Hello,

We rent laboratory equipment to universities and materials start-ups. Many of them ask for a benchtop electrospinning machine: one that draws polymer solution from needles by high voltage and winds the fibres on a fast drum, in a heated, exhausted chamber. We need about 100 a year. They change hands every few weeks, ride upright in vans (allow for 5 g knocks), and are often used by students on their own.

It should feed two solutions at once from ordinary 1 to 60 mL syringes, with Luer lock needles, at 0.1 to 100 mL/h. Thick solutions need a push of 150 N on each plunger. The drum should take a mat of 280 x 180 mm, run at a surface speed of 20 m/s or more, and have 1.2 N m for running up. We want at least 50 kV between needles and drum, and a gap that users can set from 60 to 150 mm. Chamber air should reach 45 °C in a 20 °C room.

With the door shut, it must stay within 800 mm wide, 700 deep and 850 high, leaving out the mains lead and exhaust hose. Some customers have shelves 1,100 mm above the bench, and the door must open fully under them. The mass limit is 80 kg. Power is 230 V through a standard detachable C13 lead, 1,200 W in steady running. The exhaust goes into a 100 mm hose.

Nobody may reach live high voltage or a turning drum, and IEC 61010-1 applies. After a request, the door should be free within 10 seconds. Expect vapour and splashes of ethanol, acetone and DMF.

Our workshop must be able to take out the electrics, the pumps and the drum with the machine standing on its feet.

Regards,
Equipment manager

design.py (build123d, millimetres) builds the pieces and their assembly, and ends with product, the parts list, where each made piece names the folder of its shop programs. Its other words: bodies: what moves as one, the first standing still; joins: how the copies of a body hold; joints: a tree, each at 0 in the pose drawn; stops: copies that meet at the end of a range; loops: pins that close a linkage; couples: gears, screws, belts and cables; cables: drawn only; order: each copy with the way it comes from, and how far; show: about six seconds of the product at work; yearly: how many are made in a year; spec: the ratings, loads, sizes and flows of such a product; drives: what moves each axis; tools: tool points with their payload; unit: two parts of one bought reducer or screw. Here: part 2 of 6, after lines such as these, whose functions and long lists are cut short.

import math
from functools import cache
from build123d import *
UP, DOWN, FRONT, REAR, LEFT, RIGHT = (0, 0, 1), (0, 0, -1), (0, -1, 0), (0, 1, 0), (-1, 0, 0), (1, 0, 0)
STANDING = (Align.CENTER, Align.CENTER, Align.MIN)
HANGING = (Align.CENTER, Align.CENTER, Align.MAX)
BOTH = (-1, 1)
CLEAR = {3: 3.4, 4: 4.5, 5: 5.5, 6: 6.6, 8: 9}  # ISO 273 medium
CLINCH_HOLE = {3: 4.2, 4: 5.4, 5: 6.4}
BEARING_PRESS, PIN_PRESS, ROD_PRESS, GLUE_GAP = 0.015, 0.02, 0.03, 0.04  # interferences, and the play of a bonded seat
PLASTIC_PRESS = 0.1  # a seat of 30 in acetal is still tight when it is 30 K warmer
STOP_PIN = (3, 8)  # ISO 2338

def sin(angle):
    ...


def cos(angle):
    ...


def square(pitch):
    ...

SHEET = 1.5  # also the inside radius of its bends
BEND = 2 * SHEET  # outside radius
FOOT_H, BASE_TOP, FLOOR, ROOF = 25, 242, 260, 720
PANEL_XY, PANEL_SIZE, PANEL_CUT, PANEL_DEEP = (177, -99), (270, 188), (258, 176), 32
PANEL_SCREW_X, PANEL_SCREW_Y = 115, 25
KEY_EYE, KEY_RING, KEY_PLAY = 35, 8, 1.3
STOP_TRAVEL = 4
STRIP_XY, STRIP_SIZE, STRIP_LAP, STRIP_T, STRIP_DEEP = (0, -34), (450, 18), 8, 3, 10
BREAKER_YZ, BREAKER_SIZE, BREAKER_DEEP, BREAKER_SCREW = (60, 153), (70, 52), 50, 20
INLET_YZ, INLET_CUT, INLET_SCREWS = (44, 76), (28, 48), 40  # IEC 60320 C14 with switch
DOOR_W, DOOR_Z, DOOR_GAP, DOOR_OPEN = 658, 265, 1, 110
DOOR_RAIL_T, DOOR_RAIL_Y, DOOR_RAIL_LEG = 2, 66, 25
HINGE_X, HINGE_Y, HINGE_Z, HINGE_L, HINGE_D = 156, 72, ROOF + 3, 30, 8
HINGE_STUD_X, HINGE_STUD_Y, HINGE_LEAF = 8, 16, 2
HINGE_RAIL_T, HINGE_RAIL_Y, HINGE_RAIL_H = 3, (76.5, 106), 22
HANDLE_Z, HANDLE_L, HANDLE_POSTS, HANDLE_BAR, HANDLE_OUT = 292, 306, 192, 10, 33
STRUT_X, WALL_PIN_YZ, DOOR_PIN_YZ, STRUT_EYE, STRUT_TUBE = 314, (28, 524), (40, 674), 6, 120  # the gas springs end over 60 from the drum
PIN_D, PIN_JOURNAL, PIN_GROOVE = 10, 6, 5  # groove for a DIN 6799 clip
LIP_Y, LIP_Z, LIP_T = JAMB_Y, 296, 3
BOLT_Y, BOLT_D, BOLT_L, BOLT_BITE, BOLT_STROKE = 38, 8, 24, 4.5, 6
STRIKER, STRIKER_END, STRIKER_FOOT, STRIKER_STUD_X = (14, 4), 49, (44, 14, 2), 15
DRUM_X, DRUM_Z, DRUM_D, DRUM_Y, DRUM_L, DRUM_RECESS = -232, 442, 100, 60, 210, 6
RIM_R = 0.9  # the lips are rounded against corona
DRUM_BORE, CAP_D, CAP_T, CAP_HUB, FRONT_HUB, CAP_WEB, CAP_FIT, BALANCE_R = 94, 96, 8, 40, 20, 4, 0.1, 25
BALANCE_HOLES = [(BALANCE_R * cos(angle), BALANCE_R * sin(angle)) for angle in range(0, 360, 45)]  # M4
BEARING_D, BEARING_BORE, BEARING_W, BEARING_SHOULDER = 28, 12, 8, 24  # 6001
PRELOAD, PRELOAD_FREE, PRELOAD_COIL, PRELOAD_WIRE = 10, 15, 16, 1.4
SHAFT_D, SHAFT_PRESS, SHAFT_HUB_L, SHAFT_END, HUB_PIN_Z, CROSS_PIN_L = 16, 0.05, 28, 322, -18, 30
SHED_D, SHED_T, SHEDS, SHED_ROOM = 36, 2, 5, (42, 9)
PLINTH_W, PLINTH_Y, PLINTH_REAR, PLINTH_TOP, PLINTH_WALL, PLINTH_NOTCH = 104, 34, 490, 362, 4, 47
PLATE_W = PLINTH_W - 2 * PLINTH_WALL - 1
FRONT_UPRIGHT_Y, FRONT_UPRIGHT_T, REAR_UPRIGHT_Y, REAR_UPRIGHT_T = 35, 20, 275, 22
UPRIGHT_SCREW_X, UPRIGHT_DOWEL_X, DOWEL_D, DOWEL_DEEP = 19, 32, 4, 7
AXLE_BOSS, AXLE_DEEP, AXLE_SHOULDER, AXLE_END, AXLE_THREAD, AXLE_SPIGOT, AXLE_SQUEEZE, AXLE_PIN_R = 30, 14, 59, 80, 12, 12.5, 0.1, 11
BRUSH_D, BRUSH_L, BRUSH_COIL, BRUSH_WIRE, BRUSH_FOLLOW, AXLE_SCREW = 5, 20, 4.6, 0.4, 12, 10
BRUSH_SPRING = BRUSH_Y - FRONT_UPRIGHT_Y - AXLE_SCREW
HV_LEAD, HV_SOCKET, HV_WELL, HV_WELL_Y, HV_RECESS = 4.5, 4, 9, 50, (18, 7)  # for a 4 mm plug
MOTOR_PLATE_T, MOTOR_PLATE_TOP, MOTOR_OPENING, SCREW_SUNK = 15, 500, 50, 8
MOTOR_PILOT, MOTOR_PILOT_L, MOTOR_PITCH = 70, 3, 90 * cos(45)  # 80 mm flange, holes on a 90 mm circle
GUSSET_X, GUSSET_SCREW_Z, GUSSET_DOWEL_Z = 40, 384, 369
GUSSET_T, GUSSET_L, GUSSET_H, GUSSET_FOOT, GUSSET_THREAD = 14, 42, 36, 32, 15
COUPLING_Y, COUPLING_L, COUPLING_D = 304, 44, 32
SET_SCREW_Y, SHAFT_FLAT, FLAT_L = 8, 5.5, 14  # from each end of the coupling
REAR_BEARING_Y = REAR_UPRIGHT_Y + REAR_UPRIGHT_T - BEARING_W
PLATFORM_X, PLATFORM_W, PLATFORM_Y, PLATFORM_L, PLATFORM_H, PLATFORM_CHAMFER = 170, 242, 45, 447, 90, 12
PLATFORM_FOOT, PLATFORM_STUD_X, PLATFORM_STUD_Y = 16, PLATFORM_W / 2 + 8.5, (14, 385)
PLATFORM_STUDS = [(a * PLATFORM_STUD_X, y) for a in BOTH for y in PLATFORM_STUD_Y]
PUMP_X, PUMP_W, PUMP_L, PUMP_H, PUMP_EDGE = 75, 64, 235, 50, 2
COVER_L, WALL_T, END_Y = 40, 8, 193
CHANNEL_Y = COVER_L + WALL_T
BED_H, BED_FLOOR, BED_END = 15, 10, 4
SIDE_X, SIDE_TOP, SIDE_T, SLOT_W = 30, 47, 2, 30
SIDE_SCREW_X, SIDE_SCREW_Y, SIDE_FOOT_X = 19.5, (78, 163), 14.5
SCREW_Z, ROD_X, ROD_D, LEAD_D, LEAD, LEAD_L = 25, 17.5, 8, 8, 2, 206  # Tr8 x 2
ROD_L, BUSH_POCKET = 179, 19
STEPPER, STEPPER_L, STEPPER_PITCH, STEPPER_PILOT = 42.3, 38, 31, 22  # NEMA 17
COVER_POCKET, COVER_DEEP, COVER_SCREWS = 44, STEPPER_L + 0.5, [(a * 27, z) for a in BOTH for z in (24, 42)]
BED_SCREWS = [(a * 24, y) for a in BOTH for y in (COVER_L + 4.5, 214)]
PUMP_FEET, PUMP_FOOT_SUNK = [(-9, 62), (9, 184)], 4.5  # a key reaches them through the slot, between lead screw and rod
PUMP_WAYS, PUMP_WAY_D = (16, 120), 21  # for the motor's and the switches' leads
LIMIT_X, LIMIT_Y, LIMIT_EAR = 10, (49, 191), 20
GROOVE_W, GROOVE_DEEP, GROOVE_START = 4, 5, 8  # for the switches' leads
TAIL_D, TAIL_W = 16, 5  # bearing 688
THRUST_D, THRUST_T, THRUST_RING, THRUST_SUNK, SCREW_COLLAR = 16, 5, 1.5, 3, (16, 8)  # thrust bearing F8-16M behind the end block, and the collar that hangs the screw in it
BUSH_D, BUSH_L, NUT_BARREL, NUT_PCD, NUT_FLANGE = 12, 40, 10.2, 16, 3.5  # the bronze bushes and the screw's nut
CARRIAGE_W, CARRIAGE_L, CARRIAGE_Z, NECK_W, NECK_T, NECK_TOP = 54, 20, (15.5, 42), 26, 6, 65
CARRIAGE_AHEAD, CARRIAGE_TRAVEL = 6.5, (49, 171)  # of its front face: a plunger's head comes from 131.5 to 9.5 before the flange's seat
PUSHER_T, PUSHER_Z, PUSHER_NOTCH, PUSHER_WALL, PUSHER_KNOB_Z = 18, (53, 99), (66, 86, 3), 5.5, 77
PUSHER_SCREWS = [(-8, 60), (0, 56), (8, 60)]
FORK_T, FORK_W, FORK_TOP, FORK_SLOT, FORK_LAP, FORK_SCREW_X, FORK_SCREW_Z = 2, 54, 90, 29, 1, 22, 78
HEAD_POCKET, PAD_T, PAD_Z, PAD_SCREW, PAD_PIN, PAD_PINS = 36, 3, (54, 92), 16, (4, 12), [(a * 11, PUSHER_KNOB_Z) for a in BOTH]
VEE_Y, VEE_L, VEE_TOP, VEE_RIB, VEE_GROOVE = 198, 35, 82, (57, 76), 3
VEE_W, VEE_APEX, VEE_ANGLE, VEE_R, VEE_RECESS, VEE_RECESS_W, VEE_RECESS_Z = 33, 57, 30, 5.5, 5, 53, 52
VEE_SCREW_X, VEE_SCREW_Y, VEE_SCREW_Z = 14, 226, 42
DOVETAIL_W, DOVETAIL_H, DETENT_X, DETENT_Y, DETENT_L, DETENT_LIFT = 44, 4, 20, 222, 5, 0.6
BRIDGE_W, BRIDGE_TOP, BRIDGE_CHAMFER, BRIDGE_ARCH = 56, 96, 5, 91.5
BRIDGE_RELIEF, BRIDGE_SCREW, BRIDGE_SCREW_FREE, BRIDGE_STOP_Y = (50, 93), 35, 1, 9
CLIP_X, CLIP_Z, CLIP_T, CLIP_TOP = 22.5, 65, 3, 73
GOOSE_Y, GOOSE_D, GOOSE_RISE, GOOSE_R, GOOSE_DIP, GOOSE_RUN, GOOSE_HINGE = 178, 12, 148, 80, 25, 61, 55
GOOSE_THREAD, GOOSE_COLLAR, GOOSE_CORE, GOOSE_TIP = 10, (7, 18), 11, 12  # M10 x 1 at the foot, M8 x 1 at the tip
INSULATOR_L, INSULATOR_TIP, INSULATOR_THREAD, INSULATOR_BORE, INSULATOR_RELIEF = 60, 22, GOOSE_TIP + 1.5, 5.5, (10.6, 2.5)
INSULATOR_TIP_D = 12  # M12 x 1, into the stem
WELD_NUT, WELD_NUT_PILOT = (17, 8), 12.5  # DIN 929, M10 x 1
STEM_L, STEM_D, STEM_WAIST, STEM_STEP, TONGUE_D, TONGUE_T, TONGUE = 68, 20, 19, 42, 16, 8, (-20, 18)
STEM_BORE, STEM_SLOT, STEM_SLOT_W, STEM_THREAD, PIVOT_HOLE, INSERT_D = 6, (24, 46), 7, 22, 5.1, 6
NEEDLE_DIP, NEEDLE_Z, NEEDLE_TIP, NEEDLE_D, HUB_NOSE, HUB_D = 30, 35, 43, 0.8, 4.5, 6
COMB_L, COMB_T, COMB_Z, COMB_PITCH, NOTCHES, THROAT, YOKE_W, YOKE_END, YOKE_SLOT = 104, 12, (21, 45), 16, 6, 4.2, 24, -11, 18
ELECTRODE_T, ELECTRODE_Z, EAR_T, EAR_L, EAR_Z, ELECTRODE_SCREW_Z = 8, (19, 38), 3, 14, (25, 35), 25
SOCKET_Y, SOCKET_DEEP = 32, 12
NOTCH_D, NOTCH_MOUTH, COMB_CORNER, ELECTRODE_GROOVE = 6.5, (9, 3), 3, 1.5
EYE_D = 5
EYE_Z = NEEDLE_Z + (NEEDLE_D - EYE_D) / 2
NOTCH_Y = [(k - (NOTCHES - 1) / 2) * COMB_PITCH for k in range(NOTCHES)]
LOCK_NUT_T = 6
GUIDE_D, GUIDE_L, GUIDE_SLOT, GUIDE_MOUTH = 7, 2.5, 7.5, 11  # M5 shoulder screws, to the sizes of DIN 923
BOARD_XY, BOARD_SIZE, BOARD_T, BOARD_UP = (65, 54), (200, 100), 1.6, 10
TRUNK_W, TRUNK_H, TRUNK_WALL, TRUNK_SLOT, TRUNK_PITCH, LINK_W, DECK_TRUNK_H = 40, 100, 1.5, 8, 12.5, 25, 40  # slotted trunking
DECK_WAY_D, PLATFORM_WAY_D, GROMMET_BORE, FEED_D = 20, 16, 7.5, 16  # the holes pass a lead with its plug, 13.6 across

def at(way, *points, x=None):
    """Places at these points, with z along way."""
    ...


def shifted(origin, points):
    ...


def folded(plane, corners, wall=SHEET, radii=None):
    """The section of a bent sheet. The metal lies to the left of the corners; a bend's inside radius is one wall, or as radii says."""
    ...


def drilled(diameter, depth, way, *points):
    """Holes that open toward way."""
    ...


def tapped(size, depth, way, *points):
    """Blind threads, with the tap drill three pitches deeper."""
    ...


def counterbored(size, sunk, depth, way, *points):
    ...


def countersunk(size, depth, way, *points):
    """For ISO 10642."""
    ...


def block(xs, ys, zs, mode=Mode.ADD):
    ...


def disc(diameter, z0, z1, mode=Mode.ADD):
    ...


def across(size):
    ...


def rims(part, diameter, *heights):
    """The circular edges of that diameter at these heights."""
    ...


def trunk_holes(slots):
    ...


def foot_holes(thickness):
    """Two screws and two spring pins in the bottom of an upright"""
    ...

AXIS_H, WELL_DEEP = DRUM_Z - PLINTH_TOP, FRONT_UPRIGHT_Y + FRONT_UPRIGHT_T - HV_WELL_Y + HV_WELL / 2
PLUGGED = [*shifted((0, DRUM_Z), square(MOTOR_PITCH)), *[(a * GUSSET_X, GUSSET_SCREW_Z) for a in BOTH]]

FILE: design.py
def make_motor_plate():
    with BuildPart() as plate:
        block(across(PLATE_W), (0, MOTOR_PLATE_T), (0, MOTOR_PLATE_TOP - PLINTH_TOP))
        drilled(MOTOR_OPENING, MOTOR_PLATE_T, FRONT, (0, 0, AXIS_H))
        drilled(MOTOR_PILOT, MOTOR_PILOT_L + 0.5, REAR, (0, MOTOR_PLATE_T, AXIS_H))
        counterbored(5, SCREW_SUNK, MOTOR_PLATE_T, FRONT, *[(x, 0, z - PLINTH_TOP) for x, z in PLUGGED])
        drilled(DOWEL_D, MOTOR_PLATE_T, FRONT, *[(a * GUSSET_X, 0, GUSSET_DOWEL_Z - PLINTH_TOP) for a in BOTH])
        foot_holes(MOTOR_PLATE_T)
    return plate.part


def make_gusset():
    with BuildPart() as gusset:
        with BuildSketch(Plane.YZ):
            Polygon((0, 0), (GUSSET_L, 0), (GUSSET_L, GUSSET_H - 12), (GUSSET_L - 12, GUSSET_H), (0, GUSSET_H), align=None)
        extrude(amount=GUSSET_T / 2, both=True)
        tapped(5, GUSSET_THREAD, FRONT, (0, 0, GUSSET_SCREW_Z - PLINTH_TOP))
        drilled(DOWEL_D, DOWEL_DEEP, FRONT, (0, 0, GUSSET_DOWEL_Z - PLINTH_TOP))
        tapped(5, GUSSET_THREAD, DOWN, (0, GUSSET_FOOT, 0))
    return gusset.part


# The tube is turned inside and out. With its caps and shaft it is balanced in two planes to G2.5 (4.7 g mm), by set screws of 4 to 20 mm in the caps' holes.
def make_drum_tube():
    with BuildPart() as tube:
        disc(DRUM_D, 0, DRUM_L)
        disc(DRUM_BORE, 0, DRUM_L, Mode.SUBTRACT)
        drilled(CAP_D, DRUM_RECESS + CAP_T, DOWN, (0, 0, 0))
        drilled(CAP_D, DRUM_RECESS + CAP_T, UP, (0, 0, DRUM_L))
        fillet(rims(tube, DRUM_D, 0, DRUM_L) + rims(tube, CAP_D, 0, DRUM_L), RIM_R)
    return tube.part


FRONT_SEAT = AXLE_SHOULDER + BEARING_W + PRELOAD - DRUM_Y - DRUM_RECESS


def make_front_cap():  # its face is z = 0
    with BuildPart() as cap:
        disc(CAP_D + CAP_FIT, -CAP_T, 0)
        disc(CAP_HUB, -FRONT_HUB, 0)
        drilled(BEARING_D - BEARING_PRESS, FRONT_SEAT, UP, (0, 0, 0))  # 6001 seat, N7
        drilled(BEARING_SHOULDER, FRONT_HUB - CAP_WEB, UP, (0, 0, 0))  # the brush runs on the middle of its floor
        drilled(4, CAP_T, UP, *[(x, y, 0) for x, y in BALANCE_HOLES])
        chamfer(rims(cap, CAP_D + CAP_FIT, 0, -CAP_T) + rims(cap, BEARING_D - BEARING_PRESS, 0) + rims(cap, CAP_HUB, -FRONT_HUB), 0.5)
    return cap.part


def make_rear_cap():  # its face is z = 0
    with BuildPart() as cap:
        disc(CAP_D + CAP_FIT, -CAP_T, 0)
        disc(CAP_HUB, -SHAFT_HUB_L, 0)
        drilled(SHAFT_D, SHAFT_HUB_L, UP, (0, 0, 0))
        drilled(4, CAP_T, UP, *[(x, y, 0) for x, y in BALANCE_HOLES])
        chamfer(rims(cap, CAP_D + CAP_FIT, 0, -CAP_T) + rims(cap, CAP_HUB, -SHAFT_HUB_L), 0.5)
        chamfer(rims(cap, SHAFT_D, 0), 0.4)
        drilled(DOWEL_D, CAP_HUB, RIGHT, (CAP_HUB / 2, 0, HUB_PIN_Z))
    return cap.part


SHAFT_Y = DRUM_Y + DRUM_L - DRUM_RECESS
CIRCLIP_Z, CIRCLIP_D, CIRCLIP_W = REAR_BEARING_Y + BEARING_W - SHAFT_Y, 11.5, 1.1  # DIN 471
JOURNAL_D, SLIDING_D = BEARING_BORE + SHAFT_PRESS, BEARING_BORE - 0.02
CROSS_PIN_Z = (HUB_PIN_Z, COUPLING_Y + SET_SCREW_Y - SHAFT_Y)


def make_drum_shaft():
    """Of acetal, which doesn't track. Its sheds give 115 of creepage from the cap (z = 0) to the bearing, and 160 to the motor's shaft"""
    with BuildPart() as shaft:
        disc(SHAFT_D + SHAFT_PRESS, -SHAFT_HUB_L, 0)
        disc(SHAFT_D, 0, REAR_BEARING_Y - SHAFT_Y)
        for k in range(SHEDS):
            disc(SHED_D, 2 * k * SHED_T, (2 * k + 1) * SHED_T)
        disc(JOURNAL_D, 0, CIRCLIP_Z)
        disc(CIRCLIP_D, CIRCLIP_Z, CIRCLIP_Z + CIRCLIP_W)
        disc(SLIDING_D, CIRCLIP_Z + CIRCLIP_W, SHAFT_END - SHAFT_Y)
        chamfer(rims(shaft, SLIDING_D, SHAFT_END - SHAFT_Y) + rims(shaft, SHAFT_D + SHAFT_PRESS, -SHAFT_HUB_L), 0.8)
        drilled(DOWEL_D, SHED_D, RIGHT, *[(SHED_D / 2, 0, z) for z in CROSS_PIN_Z])
    return shaft.part


AXLE_Y = FRONT_UPRIGHT_Y + FRONT_UPRIGHT_T - AXLE_DEEP
SPIGOT_L = FRONT_UPRIGHT_T - AXLE_DEEP - AXLE_SQUEEZE
AXLE_PIN_DEEP = STOP_PIN[1] / 2 + 0.5


def make_stub_axle():
    """Pressed into the upright and pinned. The screw squeezes the wall against the boss until it meets the spigot, and shuts the brush in"""
    boss, end = AXLE_BOSS + PLASTIC_PRESS, AXLE_END - AXLE_Y
    with BuildPart() as axle:
        disc(AXLE_SPIGOT - 0.1, -SPIGOT_L, 0)
        disc(boss, 0, AXLE_SHOULDER - AXLE_Y)
        disc(SLIDING_D, 0, end)  # the inner ring slides here
        chamfer(rims(axle, SLIDING_D, end) + rims(axle, boss, 0, AXLE_SHOULDER - AXLE_Y), 0.6)
        chamfer(rims(axle, AXLE_SPIGOT - 0.1, -SPIGOT_L), 0.3)
        tapped(8, AXLE_THREAD, DOWN, (0, 0, -SPIGOT_L))
        disc(BRUSH_D + 0.2, 0, end, Mode.SUBTRACT)
        drilled(HV_SOCKET, boss / 2, FRONT, (0, -boss / 2, HV_WELL_Y - AXLE_Y))
        drilled(STOP_PIN[0] - PIN_PRESS, AXLE_PIN_DEEP + 1, DOWN, (0, AXLE_PIN_R, 0))
    return axle.part


def make_preload_spring():  # 21 N on the bearings, 19 N when the collector plate has grown in the heat
    with BuildPart() as spring:
        disc(PRELOAD_COIL, 0, PRELOAD)
        disc(PRELOAD_COIL - 2 * PRELOAD_WIRE, 0, PRELOAD, Mode.SUBTRACT)
    return spring.part


def make_brush_spring():
    with BuildPart() as spring:
        disc(BRUSH_COIL, 0, BRUSH_SPRING)
        disc(BRUSH_COIL - 2 * BRUSH_WIRE, 0, BRUSH_SPRING, Mode.SUBTRACT)
    return spring.part


# ---------------------------------------------------------------- platform and pumps

PLATFORM_HALF = [(PLATFORM_W / 2, 0), (PLATFORM_W / 2, PLATFORM_H - PLATFORM_CHAMFER), (PLATFORM_W / 2 - PLATFORM_CHAMFER, PLATFORM_H)]
PLATFORM_OUTLINE = [*PLATFORM_HALF, *[(-x, z) for x, z in PLATFORM_HALF[::-1]]]


def make_platform():
    toe = PLATFORM_W / 2 + PLATFORM_FOOT  # its feet point outward, so that it is undone from the chamber
    with BuildPart() as platform:
        extrude(folded(Plane.XZ.offset(-SHEET), [(toe, SHEET), *[(x, max(z, SHEET)) for x, z in PLATFORM_OUTLINE], (-toe, SHEET)]), PLATFORM_L - 2 * SHEET, dir=REAR)
        drilled(CLEAR[4] + 0.5, SHEET, DOWN, *[(x, y, 0) for x, y in PLATFORM_STUDS])
        drilled(WELD_NUT_PILOT + 0.1, SHEET, UP, (0, GOOSE_Y - PLATFORM_Y, PLATFORM_H))
        for a in BOTH:
            drilled(CLINCH_HOLE[4], SHEET, UP, *[(a * PUMP_X + x, y, PLATFORM_H) for x, y in PUMP_FEET])
            drilled(PLATFORM_WAY_D, SHEET, UP, *[(a * PUMP_X, y, PLATFORM_H) for y in PUMP_WAYS])
    return platform.part


def make_platform_end():
    with BuildPart() as end:
        with BuildSketch(Plane.XZ) as outline:
            Polygon(*PLATFORM_OUTLINE, align=None)
            fillet(outline.vertices().filter_by(lambda v: v.Y > SHEET), BEND)
        extrude(amount=-SHEET)
    return end.part


def pump_section(low):
    """Across a pump's blocks: square, with the top edges broken."""
    with BuildSketch(Plane.XZ) as section:
        with Locations((0, low)):
            Rectangle(PUMP_W, PUMP_H - low, align=(Align.CENTER, Align.MIN))
        chamfer(section.vertices().group_by(Axis.Y)[-1], PUMP_EDGE)
    return section.sketch


SIDE_SCREWS = [(a * SIDE_SCREW_X, y) for a in BOTH for y in SIDE_SCREW_Y]
LIMIT_SCREWS = [(LIMIT_X, LIMIT_Y[0] + LIMIT_EAR), (-LIMIT_X, LIMIT_Y[1] - LIMIT_EAR)]
LEAD_GROOVES = [((x, y + a * GROOVE_START), (a * GROOVE_W / 2, PUMP_WAYS[1])) for a, (x, y) in zip((1, -1), LIMIT_SCREWS)]


def make_pump_bed():
    with BuildPart() as bed:
        block(across(PUMP_W), (COVER_L, PUMP_L), (0, BED_END))
        block(across(PUMP_W), (CHANNEL_Y + 0.1, END_Y - 0.1), (0, BED_H))
        block(across(2 * SIDE_X + 0.6), (CHANNEL_Y, END_Y), (BED_FLOOR, BED_H), Mode.SUBTRACT)
        countersunk(4, BED_END, DOWN, *[(x, y, 0) for x, y in BED_SCREWS])
        countersunk(3, BED_FLOOR, DOWN, *[(x, y, 0) for x, y in SIDE_SCREWS])
        counterbored(4, PUMP_FOOT_SUNK, BED_FLOOR, UP, *[(x, y, BED_FLOOR) for x, y in PUMP_FEET])
        with BuildSketch(Plane.XY.offset(BED_FLOOR)):  # each switch's lead is bedded in silicone here, under the track of nut and carriage
            for start, end in LEAD_GROOVES:
                SlotCenterPoint((Vector(start) + end) / 2, end, GROOVE_W)
        extrude(amount=-GROOVE_DEEP, mode=Mode.SUBTRACT)
        drilled(3, BED_FLOOR, DOWN, *[(x, y, 0) for x, y in LIMIT_SCREWS])
        drilled(PUMP_WAY_D, BED_FLOOR, DOWN, (0, PUMP_WAYS[1], 0))
    return bed.part


def make_motor_cover():
    with BuildPart() as cover:
        extrude(pump_section(0), COVER_L, dir=REAR)
        chamfer(cover.faces().sort_by(Axis.Y)[0].edges(), 1)
        with BuildSketch(Plane.XZ.offset(-COVER_L)):
            with Locations((0, SCREW_Z)):
                RectangleRounded(COVER_POCKET, COVER_POCKET, 5.5)
        extrude(amount=COVER_DEEP, mode=Mode.SUBTRACT)
        tapped(3, 8, REAR, *[(x, COVER_L, z) for x, z in COVER_SCREWS])
        with BuildSketch():  # open to the mouth, so that the cover slides on past the motor's lead
            SlotCenterPoint((0, COVER_L), (0, PUMP_WAYS[0]), PUMP_WAY_D)
        extrude(amount=SCREW_Z - COVER_POCKET / 2, mode=Mode.SUBTRACT)
        drilled(2.5, 4, FRONT, (-19, 0, 7))  # vent
    return cover.part


STEPPER_SCREWS = shifted((0, SCREW_Z), square(STEPPER_PITCH))


def make_motor_wall():  # drawn from its front face
    with BuildPart() as wall:
        extrude(pump_section(BED_END), WALL_T, dir=REAR)
        drilled(STEPPER_PILOT + 0.1, WALL_T, REAR, (0, WALL_T, SCREW_Z))
        counterbored(3, 4, WALL_T, REAR, *[(x, WALL_T, z) for x, z in (*STEPPER_SCREWS, *COVER_SCREWS)])
        drilled(ROD_D - ROD_PRESS, WALL_T, REAR, *[(a * ROD_X, WALL_T, SCREW_Z) for a in BOTH])
        tapped(4, 9.5, DOWN, *[(x, y - COVER_L, BED_END) for x, y in BED_SCREWS if y < END_Y])
    return wall.part


def make_end_block():  # drawn from its front face
    with BuildPart() as end:
        extrude(pump_section(BED_END), PUMP_L - END_Y, dir=REAR)
        drilled(TAIL_D - BEARING_PRESS, TAIL_W, FRONT, (0, 0, SCREW_Z))  # 688 seat, N7
        drilled(13, TAIL_W + 4, FRONT, (0, 0, SCREW_Z))
        drilled(LEAD_D + 1, PUMP_L - END_Y, FRONT, (0, 0, SCREW_Z))  # the screw runs through to its thrust bearing
        drilled(THRUST_D - BEARING_PRESS, THRUST_SUNK, REAR, (0, PUMP_L - END_Y, SCREW_Z))
        drilled(BUSH_D + 0.5, BUSH_POCKET, FRONT, *[(a * ROD_X, 0, SCREW_Z) for a in BOTH])  # the bushes run in here
        drilled(ROD_D + 0.03, COVER_L + ROD_L + 1 - END_Y, FRONT, *[(a * ROD_X, 0, SCREW_Z) for a in BOTH])
        tapped(4, 9.5, DOWN, *[(x, y - END_Y, BED_END) for x, y in BED_SCREWS if y > END_Y])
        counterbored(4, VEE_SCREW_Z - BED_END, PUMP_H, DOWN, *[(a * VEE_SCREW_X, VEE_SCREW_Y - END_Y, BED_END) for a in BOTH])
    return end.part


def make_pump_side():  # drawn about its middle
    with BuildPart() as side:
        extrude(folded(Plane.XZ, [(SIDE_FOOT_X, BED_FLOOR), (SIDE_X, BED_FLOOR), (SIDE_X, SIDE_TOP), (SLOT_W / 2, SIDE_TOP)], SIDE_T), (END_Y - CHANNEL_Y) / 2 - 0.4, both=True)
        drilled(CLINCH_HOLE[3], SIDE_T, DOWN, *[(SIDE_SCREW_X, y - sum(SIDE_SCREW_Y) / 2, BED_FLOOR) for y in SIDE_SCREW_Y])
    return side.part


NUT_SCREWS = shifted((0, SCREW_Z), square(NUT_PCD * cos(45)))
NECK_Y = CARRIAGE_AHEAD + PUSHER_WALL
POCKET_Y, PAD_HOLE = PUSHER_WALL + NECK_T, (PAD_PIN[0] + 0.1, PAD_PIN[1] - PAD_T + 0.5)


def make_carriage():  # drawn from its front face
    with BuildPart() as carriage:
        block(across(CARRIAGE_W), (0, CARRIAGE_L), CARRIAGE_Z)
        block(across(NECK_W), (NECK_Y, NECK_Y + NECK_T), (CARRIAGE_Z[1], NECK_TOP))
        drilled(BUSH_D + GLUE_GAP, CARRIAGE_L, FRONT, *[(a * ROD_X, 0, SCREW_Z) for a in BOTH])
        drilled(NUT_BARREL + 0.2, CARRIAGE_L, FRONT, (0, 0, SCREW_Z))
        drilled(CLEAR[3], CARRIAGE_L, FRONT, *[(x, 0, z) for x, z in NUT_SCREWS])
        drilled(3, NECK_T, FRONT, *[(x, NECK_Y, z) for x, z in PUSHER_SCREWS])
    return carriage.part


def make_pusher():  # drawn from its front face
    low, high, deep = PUSHER_NOTCH
    with BuildPart() as pusher:
        block(across(PUMP_W), (0, PUSHER_T), PUSHER_Z)
        block(across(NECK_W), (0, PUSHER_WALL), (CARRIAGE_Z[1], PUSHER_Z[0]))
        chamfer(pusher.edges().filter_by(Axis.Y).group_by(Axis.Z)[-1], 1)
        for a in BOTH:
            block((a * (PUMP_W / 2 - deep), a * PUMP_W), (0, PUSHER_T), (low, high), Mode.SUBTRACT)
        block(across(HEAD_POCKET), (POCKET_Y, PUSHER_T), PUSHER_Z, Mode.SUBTRACT)  # for the pressure plate and the plunger's head
        drilled(*PAD_HOLE, REAR, *[(x, POCKET_Y, z) for x, z in PAD_PINS])
        with BuildSketch(Plane.XZ.offset(-PUSHER_T)):  # for the carriage's neck
            with Locations((0, NECK_TOP + 4)):
                RectangleRounded(NECK_W + 0.1, 40, 3.5, align=(Align.CENTER, Align.MAX))
        extrude(amount=PUSHER_T - PUSHER_WALL, mode=Mode.SUBTRACT)
        counterbored(3, 3, PUSHER_WALL, FRONT, *[(x, 0, z) for x, z in PUSHER_SCREWS])
        drilled(3, PUSHER_T, FRONT, (0, 0, PUSHER_KNOB_Z))
        tapped(3, 8, REAR, *[(a * FORK_SCREW_X, PUSHER_T, FORK_SCREW_Z) for a in BOTH])
    return pusher.part


def make_pressure_plate():  # slides on two pins; the thumb screw drives it, and it clamps a plunger's head of any size against the fork
    with BuildPart() as plate:
        with BuildSketch():
            with Locations((0, sum(PAD_Z) / 2)):
                RectangleRounded(HEAD_POCKET - 1, PAD_Z[1] - PAD_Z[0], 2)
            with Locations(*PAD_PINS):
                Circle((PAD_PIN[0] - PIN_PRESS) / 2, mode=Mode.SUBTRACT)
        extrude(amount=PAD_T)
    return plate.part


def vee_notch(width, top, lap=0):
    """The vee that takes barrels of 1 to 60 mL, 6 to 32 across, or one whose flanks stand further in by lap"""
    apex = VEE_APEX + lap / cos(VEE_ANGLE)
    shoulder = apex + width / 2 * sin(VEE_ANGLE) / cos(VEE_ANGLE)
    with BuildSketch() as notch:
        Polygon((0, apex), (width / 2, shoulder), (width / 2, top), (-width / 2, top), (-width / 2, shoulder), align=None)
        fillet(notch.vertices().filter_by(lambda v: v.Y < top - 1), VEE_R - lap)
    return notch.sketch


def make_plunger_fork():  # its vee is a barrel's wall higher than the block's: every plunger's ribs pass, and its head doesn't
    with BuildPart() as fork:
        with BuildSketch():
            with Locations((0, PUSHER_Z[0])):
                RectangleRounded(FORK_W, FORK_TOP - PUSHER_Z[0], 2, align=(Align.CENTER, Align.MIN))
            with Locations((0, FORK_SCREW_Z)), GridLocations(2 * FORK_SCREW_X, 0, 2, 1):
                Circle(CLEAR[3] / 2, mode=Mode.SUBTRACT)
        extrude(amount=FORK_T)
        extrude(vee_notch(FORK_SLOT, FORK_TOP, FORK_LAP), FORK_T, dir=UP, mode=Mode.SUBTRACT)
    return fork.part

def dovetail(play):
    """A 60 degree dovetail under the bridge, less its play"""
    top, foot = DOVETAIL_W / 2 - play, DOVETAIL_W / 2 - play + (DOVETAIL_H - play) * sin(30) / cos(30)
    return [(-foot, VEE_TOP - DOVETAIL_H + play), (foot, VEE_TOP - DOVETAIL_H + play), (top, VEE_TOP), (-top, VEE_TOP)]


def make_vee_block():  # drawn from its front face
    with BuildPart() as vee:
        block(across(PUMP_W), (0, VEE_L), (PUMP_H, VEE_TOP))
        for a in BOTH:
            block((a * (PUMP_W / 2 - VEE_GROOVE), a * PUMP_W), (0, VEE_L), VEE_RIB, Mode.SUBTRACT)
        extrude(Plane.XZ * vee_notch(VEE_W, VEE_TOP), VEE_L, dir=REAR, mode=Mode.SUBTRACT)
        with BuildSketch(Plane.XZ):
            Polygon(*dovetail(0), align=None)
        extrude(amount=-VEE_L, mode=Mode.SUBTRACT)
        with BuildSketch(Plane.XZ):  # for the barrel's flange and its clip
            with Locations((0, VEE_RECESS_Z)):
                RectangleRounded(VEE_RECESS_W, 40, 3.5, align=(Align.CENTER, Align.MIN))
        extrude(amount=-VEE_RECESS, mode=Mode.SUBTRACT)
        drilled(4, VEE_L, REAR, *[(a * CLIP_X, VEE_L, CLIP_Z) for a in BOTH])
        tapped(4, 9.5, DOWN, *[(a * VEE_SCREW_X, VEE_SCREW_Y - VEE_Y, PUMP_H) for a in BOTH])
        drilled(3, DETENT_L, UP, (DETENT_X, DETENT_Y - VEE_Y, VEE_TOP - DOVETAIL_H))
        drilled(STOP_PIN[0] - PLASTIC_PRESS, DETENT_L, UP, (-DETENT_X, BRIDGE_STOP_Y, VEE_TOP - DOVETAIL_H))
    return vee.part


def make_bridge():  # slides into the vee block from the rear, until its foot meets the stop pin
    with BuildPart() as bridge:
        with BuildSketch(Plane.XZ) as section:
            with Locations((0, VEE_TOP)):
                Rectangle(BRIDGE_W, BRIDGE_TOP - VEE_TOP, align=(Align.CENTER, Align.MIN))
            chamfer(section.vertices().group_by(Axis.Y)[-1], BRIDGE_CHAMFER)
            Polygon(*dovetail(0.1), align=None)
        extrude(amount=-VEE_L)
        block(across(PUMP_W), (0, BRIDGE_STOP_Y + STOP_PIN[0] / 2), (PUMP_H, VEE_TOP), Mode.SUBTRACT)
        block(across(VEE_W), (0, VEE_L), (PUMP_H, BRIDGE_ARCH), Mode.SUBTRACT)
        with BuildSketch(Plane.XY.offset(VEE_TOP)):  # clears the flange of a 60 mL barrel
            RectangleRounded(BRIDGE_RELIEF[0], 2 * VEE_RECESS, 3.5)
        extrude(amount=BRIDGE_RELIEF[1] - VEE_TOP, mode=Mode.SUBTRACT)
        drilled(4, BRIDGE_TOP - BRIDGE_ARCH, UP, (0, VEE_L / 2, BRIDGE_TOP))
        drilled(2, 2, DOWN, (DETENT_X, DETENT_Y - VEE_Y, VEE_TOP - DOVETAIL_H))  # the detent's ball drops in here
    return bridge.part


def make_flange_clip():  # it has the block's vee, so it covers any flange that bears on the block; two thumb screws draw it up
    low = VEE_RECESS_Z + 0.5
    with BuildPart() as clip:
        with BuildSketch():
            with Locations((0, low)):
                RectangleRounded(VEE_RECESS_W - 1, CLIP_TOP - low, 3, align=(Align.CENTER, Align.MIN))
            with Locations((0, CLIP_Z)), GridLocations(2 * CLIP_X, 0, 2, 1):
                Circle(1.5, mode=Mode.SUBTRACT)
        extrude(amount=CLIP_T)
        extrude(vee_notch(VEE_W, CLIP_TOP), CLIP_T, dir=UP, mode=Mode.SUBTRACT)
    return clip.part


# ---------------------------------------------------------------- needle head

def make_insulator():
    """Along z from the lock nut's back, under the gooseneck's sleeve. It keeps the earthed steel 100 from the electrode at every tilt"""
    neck, relief = INSULATOR_RELIEF
    with BuildPart() as insulator:
        disc(INSULATOR_TIP_D, -INSULATOR_TIP, 0)
        disc(neck, 0, relief)
        disc(GOOSE_CORE, relief, INSULATOR_L)
        chamfer(rims(insulator, INSULATOR_TIP_D, -INSULATOR_TIP), 0.7)
        drilled(8, INSULATOR_THREAD, UP, (0, 0, INSULATOR_L))  # M8 x 1
        drilled(7, INSULATOR_THREAD + 3, UP, (0, 0, INSULATOR_L))
        disc(INSULATOR_BORE, -INSULATOR_TIP, INSULATOR_L, Mode.SUBTRACT)
    return insulator.part


def make_stem():  # along z from the pivot; its cheeks face along y
    with BuildPart() as stem:
        with BuildSketch(Plane.XZ):
            Polygon((0, TONGUE[0]), (TONGUE_D / 2 - 2, TONGUE[0]), (TONGUE_D / 2, TONGUE[0] + 2), (TONGUE_D / 2, TONGUE[1]), (STEM_WAIST / 2, TONGUE[1] + 3), (STEM_WAIST / 2, STEM_STEP),
                    (STEM_D / 2, STEM_STEP + 1), (STEM_D / 2, STEM_L - 0.5), (STEM_D / 2 - 0.5, STEM_L), (0, STEM_L), align=None)
        revolve(axis=Axis.Z)
        for b in BOTH:
            block(across(STEM_D), (b * TONGUE_T / 2, b * STEM_D), TONGUE, Mode.SUBTRACT)
        drilled(PIVOT_HOLE, TONGUE_T, FRONT, (0, -TONGUE_T / 2, 0))
        drilled(INSULATOR_TIP_D, STEM_THREAD, UP, (0, 0, STEM_L))  # M12 x 1 for the insulator
        drilled(INSULATOR_TIP_D - 1, STEM_THREAD + 3, UP, (0, 0, STEM_L))
        drilled(STEM_BORE, STEM_L - STEM_SLOT[1] + 8, UP, (0, 0, STEM_L))
        with BuildSketch(Plane.YZ.offset(-STEM_BORE / 2)):  # the lead comes out underneath
            with Locations((0, sum(STEM_SLOT) / 2)):
                SlotOverall(STEM_SLOT[1] - STEM_SLOT[0], STEM_SLOT_W, rotation=90)
        extrude(amount=STEM_D, mode=Mode.SUBTRACT)
    return stem.part


def make_comb():
    low, high = COMB_Z
    with BuildPart() as comb:
        with BuildSketch(Plane.YZ) as outline:
            with Locations((0, low)):
                Rectangle(COMB_L, high - low, align=(Align.CENTER, Align.MIN))
            with Locations((0, YOKE_END)):
                Rectangle(YOKE_W, low - YOKE_END, align=(Align.CENTER, Align.MIN))
            fillet(outline.vertices().filter_by(lambda v: abs(v.Y - low) < 0.01 and abs(v.X) < YOKE_W), 5)
            chamfer(outline.vertices().group_by(Axis.Y)[-1], COMB_CORNER)
            with Locations((0, YOKE_SLOT)):
                RectangleRounded(TONGUE_T + 0.06, 40, 3.2, align=(Align.CENTER, Align.MAX), mode=Mode.SUBTRACT)
            with Locations(*[(y, NEEDLE_Z) for y in NOTCH_Y]):  # a needle is pushed in from behind; the throat is narrower than its hub
                Circle(NOTCH_D / 2, mode=Mode.SUBTRACT)
                Polygon((-THROAT / 2, 0), (THROAT / 2, 0), (THROAT / 2, 4), (4.5, high - NEEDLE_Z), (-4.5, high - NEEDLE_Z), (-THROAT / 2, 4), align=None, mode=Mode.SUBTRACT)
            with Locations((0, ELECTRODE_SCREW_Z)):
                Circle(CLEAR[4] / 2, mode=Mode.SUBTRACT)
        extrude(amount=COMB_T / 2, both=True)
        drilled(PIVOT_HOLE, YOKE_W, FRONT, (0, -YOKE_W / 2, 0))
        drilled(INSERT_D, YOKE_W / 2, REAR, (0, YOKE_W / 2, 0))  # for the threaded insert
        drilled(*NOTCH_MOUTH, RIGHT, *[(COMB_T / 2, y, NEEDLE_Z) for y in NOTCH_Y])
    return comb.part


def make_electrode():  # its holes are masked in anodising, and conduct
    face, half = -COMB_T / 2, COMB_L / 2 + 0.1
    with BuildPart() as bar:
        block((face - ELECTRODE_T, face), across(2 * (half + EAR_T)), ELECTRODE_Z)
        for b in BOTH:
            block((face, face + EAR_L), (b * half, b * (half + EAR_T)), EAR_Z)
        with Locations((face - ELECTRODE_T / 2, 0, ELECTRODE_Z[1])):
            Box(ELECTRODE_GROOVE, 2 * (half + EAR_T), ELECTRODE_GROOVE, align=HANGING, mode=Mode.SUBTRACT)
        # A screw from below clamps each needle's steel tube against the roof of its eye, which aims and charges it, whatever its gauge and hub
        drilled(EYE_D, ELECTRODE_T, RIGHT, *[(face, y, EYE_Z) for y in NOTCH_Y])
        drilled(4, EYE_Z - ELECTRODE_Z[0], DOWN, *[(face - ELECTRODE_T / 2, y, ELECTRODE_Z[0]) for y in NOTCH_Y])
        drilled(4, ELECTRODE_T, RIGHT, (face, 0, ELECTRODE_SCREW_Z))
        drilled(HV_SOCKET, SOCKET_DEEP, DOWN, (face - ELECTRODE_T / 2, SOCKET_Y, ELECTRODE_Z[0]))
    return bar.part


# ---------------------------------------------------------------- standard parts

HEX_KEY = {3: 2.5, 4: 3, 5: 4, 6: 5, 8: 6}
SMALL_KEY = {3: 2, 4: 2.5, 5: 3, 6: 4, 8: 5}
BUTTON_HEAD = {3: (5.7, 1.65), 4: (7.6, 2.2), 8: (14, 4.4)}
CAP_HEAD = {3: 5.5, 4: 7, 5: 8.5, 6: 10}
NUT = {3: (5.5, 2.4), 4: (7, 3.2), 5: (8, 4.7), 8: (13, 6.8), 10: (16, 5), 12: (18, LOCK_NUT_T), 16: (22, 6)}
WASHER = {5: (5.3, 10, 1), 6: (6.4, 12, 1.6)}
TOOTHED = {4: (4.3, 8, 0.5), 5: (5.3, 10, 0.6)}  # DIN 6798 A


def hexagon(flats, z0, z1, mode=Mode.ADD):
    with BuildSketch(Plane.XY.offset(z0)) as section:
        RegularPolygon(flats / 2, 6, major_radius=False)
    return dict(to_extrude=section.sketch, amount=z1 - z0, dir=UP, mode=mode)


def slab(size, radius, z0, z1, mode=Mode.ADD, centre=(0, 0)):
    with BuildSketch(Plane.XY.offset(z0)) as section:
        with Locations(centre):
            RectangleRounded(*size, radius)
    return dict(to_extrude=section.sketch, amount=z1 - z0, dir=UP, mode=mode)


@cache
def ring(bore, diameter, height):
    with BuildPart() as part:
        disc(diameter, 0, height)
        disc(bore, 0, height, Mode.SUBTRACT)
    return part.part


def turned(*profile):
    """A solid of revolution about z, from its (diameter, z) corners."""
    with BuildPart() as part:
        with BuildSketch(Plane.XZ):
            Polygon(*[(d / 2, z) for d, z in profile], align=None)
        revolve(axis=Axis.Z)
    return part.part


@cache
def make_button_screw(size, length):
    head, high = BUTTON_HEAD[size]
    with BuildPart() as screw:
        with BuildSketch(Plane.XZ):
            with BuildLine():
                Polyline((0.4 * size, high), (0, high), (0, -length), (size / 2, -length), (size / 2, 0), (head / 2, 0), (head / 2, 0.15 * high))
                RadiusArc((head / 2, 0.15 * high), (0.4 * size, high), -1.1 * size)
            make_face()
        revolve(axis=Axis.Z)
        extrude(**hexagon(SMALL_KEY[size], 0.4 * high, high, Mode.SUBTRACT))
    return screw.part


@cache
def make_cap_screw(size, length):
    with BuildPart() as screw:
        disc(size, -length, 0)
        disc(CAP_HEAD[size], 0, size)
        extrude(**hexagon(HEX_KEY[size], 0.45 * size, size, Mode.SUBTRACT))
    return screw.part


@cache
def make_countersunk_screw(size, length):
    with BuildPart() as screw:
        add(turned((0, 0), (2.24 * size, 0), (size, -0.62 * size), (size, -length), (0, -length)))
        extrude(**hexagon(SMALL_KEY[size], -0.44 * size, 0, Mode.SUBTRACT))
    return screw.part


@cache
def make_set_screw(length):
    with BuildPart() as screw:
        disc(4, -length, 0)
        extrude(**hexagon(2, -2.5, 0, Mode.SUBTRACT))
    return screw.part


@cache
def make_thumb_screw(size, length):  # DIN 464
    head, high = 4 * size, 2 * size + 1.5
    with BuildPart() as screw:
        add(turned((0, -length), (size, -length), (size, 0), (2 * size, 0), (2 * size, size + 2), (head - 0.8, size + 2), (head, size + 2.4), (head, high - 0.4), (head - 0.8, high), (0, high)))
        with BuildSketch(), PolarLocations(head / 2 + 0.2, 6 * size):  # knurl
            RegularPolygon(0.5, 4)
        extrude(amount=high, mode=Mode.SUBTRACT)
    return screw.part


@cache
def make_bridge_knob():
    with BuildPart() as knob:
        add(make_thumb_screw(4, BRIDGE_SCREW))
        disc(4, -BRIDGE_SCREW, 6, Mode.SUBTRACT)
    return knob.part


@cache
def make_bridge_screw():  # long enough to reach a 1 mL barrel
    return turned((0, -BRIDGE_SCREW), (3, -BRIDGE_SCREW), (4, 0.5 - BRIDGE_SCREW), (4, 0.5), (4.06, 1), (4.06, 6), (0, 6))


@cache
def make_nut(size):
    flats, high = NUT[size]
    with BuildPart() as nut:
        extrude(**hexagon(flats, 0, high))
        add(turned((size, 0), (flats, 0), (1.2 * flats, 0.06 * flats), (1.2 * flats, high - 0.06 * flats), (flats, high), (size, high)), mode=Mode.INTERSECT)
    return nut.part


@cache
def make_flange_nut(size):  # DIN 6923
    flange, high = {4: (10, 4.5), 5: (11.8, 5)}[size]
    with BuildPart() as nut:
        extrude(**hexagon(NUT[size][0], 0, high))
        disc(flange, 0, 1)
        disc(size, 0, high, Mode.SUBTRACT)
    return nut.part


def make_weld_nut():
    with BuildPart() as nut:
        extrude(**hexagon(WELD_NUT[0], 0, WELD_NUT[1]))
        disc(WELD_NUT_PILOT, -1, 0)
        disc(10, -1, WELD_NUT[1], Mode.SUBTRACT)
    return nut.part


@cache
def make_toothed_washer(size):  # drawn as the nut flattens it
    bore, outside, thickness = TOOTHED[size]
    with BuildPart() as washer:
        with BuildSketch():
            Circle(outside / 2)
            Circle(bore / 2, mode=Mode.SUBTRACT)
            with PolarLocations(outside / 2, 11):
                Rectangle(size / 2, 0.4, mode=Mode.SUBTRACT)
        extrude(amount=thickness)
    return washer.part


@cache
def make_tray_guide():
    with BuildPart() as screw:
        add(turned((0, -7), (5, -7), (5, 0), (GUIDE_D, 0), (GUIDE_D, GUIDE_L), (11, GUIDE_L), (11, GUIDE_L + 2.2), (10, GUIDE_L + 2.7), (0, GUIDE_L + 2.7)))
        extrude(**hexagon(3, GUIDE_L, GUIDE_L + 2.7, Mode.SUBTRACT))
    return screw.part


CLAMP_D = 4  # thread, major diameter
CLAMP_L = 10  # length with the tip
CLAMP_PITCH = 0.7  # thread pitch, coarse
CLAMP_KEY = 2  # hexagon socket, across flats
CLAMP_SOCKET = 2.5  # socket depth
CLAMP_TIP = 2  # tip diameter
CLAMP_OUT = 1  # how far the tip stands out
CLAMP_IN = 0.9  # how deep the tip sits in the screw


def make_clamp_screw():
    up = (Align.CENTER, Align.CENTER, Align.MIN)
    with BuildPart() as screw:
        with Locations((0, 0, CLAMP_OUT)):
            Cylinder(CLAMP_D / 2, CLAMP_L - CLAMP_OUT, align=up)
        chamfer(screw.edges().filter_by(GeomType.CIRCLE), 0.6 * CLAMP_PITCH)
        with Locations((0, 0, CLAMP_OUT)):
            Cylinder(CLAMP_TIP / 2, CLAMP_IN, align=up, mode=Mode.SUBTRACT)
        with BuildSketch(Plane.XY.offset(CLAMP_L)):
            RegularPolygon(CLAMP_KEY / 2, 6, major_radius=False)
        extrude(amount=-CLAMP_SOCKET, mode=Mode.SUBTRACT)
    return screw.part


def make_clamp_tip():
    with BuildPart() as tip:
        Cylinder(CLAMP_TIP / 2, CLAMP_OUT + CLAMP_IN, align=(Align.CENTER, Align.CENTER, Align.MIN))
        chamfer(tip.edges().sort_by(Axis.Z)[0], 0.08 * CLAMP_TIP)
    return tip.part


@cache
def make_washer(size):
    return ring(*WASHER[size])


@cache
def make_clinch_nut(size):
    body, high = {3: (6.3, 1.5), 4: (7.9, 2), 5: (8.7, 2)}[size]
    return turned((size, -0.9), (CLINCH_HOLE[size], -0.9), (CLINCH_HOLE[size], 0), (body, 0), (body, high), (size, high))


@cache
def make_rod(diameter, length):
    """A stud, a dowel pin or a ground rod."""
    with BuildPart() as rod:
        disc(diameter, 0, length)
        chamfer(rims(rod, diameter, length), 0.4)
    return rod.part


@cache
def make_standoff():
    with BuildPart() as standoff:
        extrude(**hexagon(5.5, 0, BOARD_UP))
        disc(3, -6, 0)
        drilled(3, 6, UP, (0, 0, BOARD_UP))
    return standoff.part


@cache
def make_spring_pin(length):  # ISO 8752, drawn as its hole squeezes it
    with BuildPart() as pin:
        add(turned((2.4, 0), (3.4, 0), (DOWEL_D + 0.08, 0.8), (DOWEL_D + 0.08, length - 0.8), (3.4, length), (2.4, length)))
        block((0, DOWEL_D), across(0.4), (0, length), Mode.SUBTRACT)
    return pin.part


def make_insert():  # its knurl is drawn plain
    return turned((5, 1), (8, 1), (8, 0), (INSERT_D + 0.08, 0), (INSERT_D + 0.08, -6.5), (INSERT_D - 0.3, -7), (5, -7))


@cache
def make_clip(groove, outside, thickness, gap):
    """An E-clip or a circlip."""
    with BuildPart() as clip:
        add(ring(groove, outside, thickness))
        block((0, outside), across(gap), (0, thickness), Mode.SUBTRACT)
    return clip.part


def bearing_rings(bore, split, outside, width):
    """The inner and the outer ring; the row of balls is a bead on the inner one."""
    bead = [(split, 0.3 * width), (split + 1, 0.4 * width), (split + 1, 0.6 * width), (split, 0.7 * width)]
    return (turned((bore, 0.3), (bore + 0.6, 0), (split, 0), *bead, (split, width), (bore + 0.6, width), (bore, width - 0.3)),
            turned((outside, 0.3), (outside - 0.6, 0), (split + 0.04, 0), *[(d + 0.04, z) for d, z in bead], (split + 0.04, width), (outside - 0.6, width), (outside, width - 0.3)))


@cache
def make_grommet(hole, bore, panel):
    return turned((bore, 2), (hole + 4, 2), (hole + 4, 0), (hole, 0), (hole, -panel), (hole + 1.4, -panel), (hole - 0.5, -panel - 3), (bore, -panel - 3))


@cache
def make_foot():
    with BuildPart() as foot:
        add(turned((0, -2), (40, -2), (33.6, -FOOT_H), (0, -FOOT_H)))
        fillet(rims(foot, 33.6, -FOOT_H), 3)
    return foot.part


@cache
def make_foot_stud():
    return turned((0, -2), (40, -2), (40, 0), (8, 0), (8, 23), (0, 23))


TAG_T, TAG_END = 0.8, (20, 0, 2.2)


@cache
def make_ring_terminal(size):
    with BuildPart() as terminal:
        disc(size + 4.5, 0, TAG_T)
        block((0, 9), across(4), (0, TAG_T))
        with Locations(*at(RIGHT, TAG_END)):
            Cylinder(TAG_END[2], 12, align=HANGING)
        disc(size + 0.3, 0, TAG_T, Mode.SUBTRACT)
    return terminal.part


@cache
def make_cable_clip(bore, drop):  # its cable runs along x
    with BuildPart() as clip:
        extrude(**slab((bore + 6, bore + 6), 2, 0, 1.5))
        with Locations(*at(RIGHT, (0, 0, drop))):
            Cylinder(bore / 2 + 1.2, 6)
            Cylinder(bore / 2, 6, mode=Mode.SUBTRACT)
        block(across(6), across(2), (drop, 2 * drop), Mode.SUBTRACT)
    return clip.part


def make_trunking(slots, width=TRUNK_W, height=TRUNK_H):
    with BuildPart() as trunking:
        Box(slots * TRUNK_PITCH, width, height, align=STANDING)
        block(across(slots * TRUNK_PITCH), across(width - 2 * TRUNK_WALL), (EAR, height), Mode.SUBTRACT)
        with Locations((0, 0, TRUNK_SLOT)), GridLocations(TRUNK_PITCH, 0, slots, 1):
            Box(TRUNK_SLOT, width, height, align=STANDING, mode=Mode.SUBTRACT)
        drilled(CLEAR[4], EAR, UP, *[(x, y, EAR) for x, y in trunk_holes(slots)])
    return trunking.part


def make_trunking_lid(slots, width=TRUNK_W, height=TRUNK_H):
    with BuildPart() as lid:
        block(across(slots * TRUNK_PITCH), across(width + 2), (height - 2.5, height + 1))
        block(across(slots * TRUNK_PITCH), across(width), (0, height), Mode.SUBTRACT)
    return lid.part


# ---------------------------------------------------------------- bought for the cabinet

SCREEN, BEZEL_T = (221, 128), 6
PANEL_SCREWS = [(a * PANEL_SCREW_X, b * PANEL_SCREW_Y) for a in BOTH for b in BOTH]


def make_touch_panel():
    with BuildPart() as panel:
        extrude(**slab(PANEL_SIZE, 9, 0, BEZEL_T))
        fillet(panel.edges().group_by(Axis.Z)[-1], 2)
        extrude(**slab((PANEL_SIZE[0] - 8, PANEL_SIZE[1] - 8), 5, BEZEL_T - 0.3, BEZEL_T, Mode.SUBTRACT))
        block(across(SCREEN[0] + 2.4), across(SCREEN[1] + 2.4), (BEZEL_T - 1.3, BEZEL_T), Mode.SUBTRACT)
        for y in (-12, 0, 12):  # status lamps
            block((-125, -121), (y - 0.8, y + 0.8), (BEZEL_T - 1, BEZEL_T), Mode.SUBTRACT)
        extrude(**slab((PANEL_CUT[0] - 2, PANEL_CUT[1] - 2), 4, -PANEL_DEEP, 0))
        drilled(4, 9, DOWN, *[(x, y, -PANEL_DEEP) for x, y in PANEL_SCREWS])
        block((-15, 15), (40, 53), (-PANEL_DEEP - 6, -PANEL_DEEP))  # its socket
    return panel.part


def make_screen():
    with BuildPart() as screen:
        block(across(SCREEN[0]), across(SCREEN[1]), (BEZEL_T - 1.3, BEZEL_T - 0.3))
    return screen.part


BEZEL_FOOT = [(30, 0), (30, 3), (28, 3.5), (28, 4), (29, 4.5)]  # the ring and groove at the foot of both buttons' collars


def make_stop_body():
    return turned((0, -22), (22, -22), (22, 0), *BEZEL_FOOT, (29, 9), (27, 11), (20, 11), (20, 2), (0, 2))


def make_stop_head():
    with BuildPart() as head:
        add(turned((0, 2 + STOP_TRAVEL), (19.8, 2 + STOP_TRAVEL), (19.8, 17), (32, 17), (40, 22), (40, 26), (32, 28.5), (18, 25), (17.5, 24), (16, 24), (15.5, 25.5), (8, 26.5), (0, 26.8)))
        fillet(rims(head, 40, 26), 2)
    return head.part


def make_button_nut():
    return ring(22, 29, 6)


def make_contact_block():
    with BuildPart() as contacts:
        block(across(30), across(38), (-47, -14))
        disc(22, -22, -14, Mode.SUBTRACT)
    return contacts.part


LOCK_H = 14


def make_key_switch():
    with BuildPart() as switch:
        add(turned((0, -22), (22, -22), (22, 0), *BEZEL_FOOT, (29, LOCK_H - 1.5), (26, LOCK_H), (24, LOCK_H), (24, 0.5), (0, 0.5)))
    return switch.part


def make_lock_barrel():
    with BuildPart() as barrel:
        add(turned((0, 0.5), (24, 0.5), (24, LOCK_H), (15, LOCK_H), (14, LOCK_H + 2), (0, LOCK_H + 2)))
        block(across(2), across(6), (1, LOCK_H + 2), Mode.SUBTRACT)
    return barrel.part


def make_key():  # hangs from its eye
    with BuildPart() as key:
        with BuildSketch(Plane.YZ):
            with Locations((0, -5.5)):
                Circle(9)
            Polygon((-4.5, -12), (4.5, -12), (4.5, -19), (3, -19), (3, -22), (1.5, -24), (3, -26), (1.5, -28), (3, -30), (0, -33.5), (-3, -32), (-3, -19), (-4.5, -19), align=None)
            Circle(2, mode=Mode.SUBTRACT)
        extrude(amount=1, both=True)
    return key.part


def make_key_ring():
    with BuildPart() as loop:
        Torus(KEY_RING, 0.6)
    return loop.part


LEVER_XY, TEST_XY, PILOT_XY, BREAKER_FACE = (-14, 2), (23, 9), (23, 18), 3


def make_breaker():
    with BuildPart() as breaker:
        extrude(**slab(BREAKER_SIZE, 1.5, -BREAKER_DEEP, 0))
        drilled(4, 9, DOWN, *[(a * BREAKER_SCREW, 0, -BREAKER_DEEP) for a in BOTH])
    return breaker.part


def make_breaker_cover():
    with BuildPart() as cover:
        extrude(**slab(BREAKER_SIZE, 1.5, 0, BREAKER_FACE))
        chamfer(cover.edges().group_by(Axis.Z)[-1], 0.8)
        extrude(**slab((17, 30), 1, BREAKER_FACE, BREAKER_FACE + 1.5, centre=LEVER_XY))
        extrude(**slab((10, 20), 1, 0, BREAKER_FACE + 1.5, Mode.SUBTRACT, LEVER_XY))
        with Locations(TEST_XY):
            disc(11, 0, BREAKER_FACE + 1.5)
            disc(8, 0, BREAKER_FACE + 1.5, Mode.SUBTRACT)
        with Locations(PILOT_XY):  # lens of the pilot lamp
            disc(4, 0, BREAKER_FACE + 0.6)
        block((-4, 4), (BREAKER_SIZE[1] / 2 - 2, BREAKER_SIZE[1]), (1, BREAKER_FACE), Mode.SUBTRACT)  # notch of its catch
    return cover.part


def make_breaker_lever():
    with BuildPart() as lever:
        with BuildSketch(Plane.YZ):
            Polygon((-3, 0), (5, 0), (15.5, 13), (11.5, 16), align=None)
        extrude(amount=4, both=True)
    return lever.part


def make_test_button():
    return turned((0, 0), (8, 0), (8, 7), (6.5, 8), (0, 8))


INLET_T, INLET_DEEP, ROCKER_Y, FUSE_Y, APPLIANCE_Y = 3, 25, 16, 2, -14


def make_inlet():
    with BuildPart() as inlet:
        with BuildSketch() as flange:
            Polygon((26, 0), (14.5, 29.5), (-14.5, 29.5), (-26, 0), (-14.5, -29.5), (14.5, -29.5), align=None)
            fillet(flange.vertices(), 4)
        extrude(amount=INLET_T)
        extrude(**slab((INLET_CUT[0] - 0.5, INLET_CUT[1] - 0.5), 2, -INLET_DEEP, 0))
        extrude(**slab((24, 17), 1, INLET_T, INLET_T + 1.5, centre=(0, ROCKER_Y)))
        extrude(**slab((25, 9), 1, INLET_T - 1, INLET_T, Mode.SUBTRACT, (0, FUSE_Y)))  # fuse drawer
        extrude(**slab((24, 8), 0.5, INLET_T - 1, INLET_T + 0.5, centre=(0, FUSE_Y)))
        extrude(**slab((24.5, 16.5), 3, INLET_T - 17, INLET_T, Mode.SUBTRACT, (0, APPLIANCE_Y)))  # IEC 60320 C14
        countersunk(3, INLET_T, UP, *[(a * INLET_SCREWS / 2, 0, INLET_T) for a in BOTH])
    return inlet.part


def make_rocker():
    with BuildPart() as rocker:
        with BuildSketch(Plane.XZ):
            Polygon((-10, 0), (10, 0), (10, 1.5), (0, 3), (-9, 7.5), (-10, 7), align=None)
        extrude(amount=6.5, both=True)
    return rocker.part


CONNECTOR_L = 58


def make_cord_connector():  # IEC 60320 C13
    with BuildPart() as connector:
        extrude(**slab((24.5, 16.5), 3, -17, 0))
        for z, size, radius in ((0, (27, 20), 4), (14, (26, 20), 5), (30, (18, 16), 7)):
            with BuildSketch(Plane.XY.offset(z)):
                RectangleRounded(*size, radius)
        loft(ruled=True)
        extrude(**slab((23, 20), 7, 27, 31))  # grip ridge
        disc(9, 30, CONNECTOR_L)
        for k in range(5):  # ribs of the strain relief
            disc(15 - k, 32 + 5 * k, 35 + 5 * k)
    return connector.part


def make_mains_plug():
    with BuildPart() as plug:
        add(turned((0, 0), (10, 0), (14, 18), (36, 28), (36, 50), (0, 50)))
        for a in BOTH:
            with Locations((a * 9.5, 0, 50)):
                Cylinder(2.4, 19, align=STANDING)
    return plug.part


def make_light_strip():
    with BuildPart() as strip:
        block(across(STRIP_SIZE[0] + 2 * STRIP_LAP), across(STRIP_SIZE[1] + 2 * STRIP_LAP), (-SHEET - 1, -SHEET))
        block(across(STRIP_SIZE[0] + 4), across(STRIP_SIZE[1] + 4), (-STRIP_DEEP, -SHEET))
        block(across(STRIP_SIZE[0]), across(STRIP_SIZE[1]), (-STRIP_T, 0), Mode.SUBTRACT)
    return strip.part


def make_handle():
    with BuildPart() as handle:
        block(across(HANDLE_L), across(HANDLE_BAR), (HANDLE_OUT - HANDLE_BAR, HANDLE_OUT))
        fillet(handle.edges().filter_by(Axis.X), 0.8)
        with GridLocations(HANDLE_POSTS, 0, 2, 1):
            Cylinder(HANDLE_BAR / 2 - 0.5, HANDLE_OUT - HANDLE_BAR, align=STANDING)
            Cylinder(2, 12, align=STANDING, mode=Mode.SUBTRACT)
    return handle.part


def hinge_leaf(side, knuckles, under):
    """A cranked leaf: its knuckles stand up through the roof, its plate lies under that thickness."""
    top = ROOF - under - HINGE_Z
    with BuildPart() as leaf:
        block(across(HINGE_L), (side * 2, side * (HINGE_STUD_Y + 8)), (top - HINGE_LEAF, top))
        for k in knuckles:
            span = [k * HINGE_L / 3 + end for end in across(HINGE_L / 3 - 0.2)]
            block(span, (side * 2, side * (HINGE_D / 2 - 0.2)), (top, 0))
            with Locations(*at(RIGHT, (span[0], 0, 0))):
                Cylinder(HINGE_D / 2, span[1] - span[0], align=STANDING)
        drilled(CLEAR[4], HINGE_LEAF, UP, *[(a * HINGE_STUD_X, side * HINGE_STUD_Y, top) for a in BOTH])
    return leaf.part


def make_fixed_leaf():
    with BuildPart() as leaf:
        add(hinge_leaf(1, BOTH, SHEET + HINGE_RAIL_T))
        with Locations(*at(RIGHT, (0, 0, 0))):
            Cylinder(2, HINGE_L)
        with Locations(*[at((a, 0, 0), (a * (HINGE_L / 2 - 0.1), 0, 0))[0] for a in BOTH]):  # the pin's riveted heads
            Cone(2.8, 1.2, 1, align=STANDING)
    return leaf.part


def make_door_leaf():
    with BuildPart() as leaf:
        add(hinge_leaf(-1, (0,), SHEET + DOOR_RAIL_T))
        drilled(4.1, HINGE_L, RIGHT, (HINGE_L / 2, 0, 0))
    return leaf.part


def swung(y, z, angle):
    """Where a point of the door lies, from the hinge's axis, when the door is opened so far."""
    return y * cos(angle) + z * sin(angle), z * cos(angle) - y * sin(angle)


STRUT_SHUT, STRUT_OPEN = (math.dist((WALL_PIN_YZ[0] - HINGE_Y, WALL_PIN_YZ[1] - HINGE_Z), swung(DOOR_PIN_YZ[0] - HINGE_Y, DOOR_PIN_YZ[1] - HINGE_Z, angle)) for angle in (0, DOOR_OPEN))
STRUT_NECK = 16
STRUT_GUIDE = STRUT_NECK + STRUT_TUBE - 10
STRUT_ROD = STRUT_OPEN - STRUT_GUIDE  # from the eye to the piston, which lands on the guide when the door is open


def strut_end(solid):
    """With its eye at the origin, for a pin along x."""
    with BuildPart() as end:
        add(solid)
        with Locations(*at(RIGHT, (0, 0, 0))):
            Cylinder(6, STRUT_EYE)
            Cylinder(PIN_JOURNAL / 2 + 0.05, STRUT_EYE, mode=Mode.SUBTRACT)
    return end.part


def make_strut_tube():
    end = STRUT_NECK + STRUT_TUBE
    return strut_end(turned((0, 4), (5.8, 4), (5.8, STRUT_NECK), (15, STRUT_NECK), (15, end), (6.1, end), (6.1, STRUT_GUIDE), (12.1, STRUT_GUIDE), (12.1, STRUT_NECK + 4), (0, STRUT_NECK + 4)))


def make_strut_rod():
    return strut_end(turned((0, 4), (5.8, 4), (6, STRUT_NECK), (6, STRUT_ROD), (12, STRUT_ROD), (12, STRUT_ROD + 8), (0, STRUT_ROD + 8)))


def make_pot_magnet():  # holds about 25 N on the painted door
    return turned((4, 0), (16, 0), (16, LIP_Y - SHEET), (0, LIP_Y - SHEET), (0, 8), (4, 8))


BOLT_TIP = BOLT_BITE - STRIKER[0] / 2
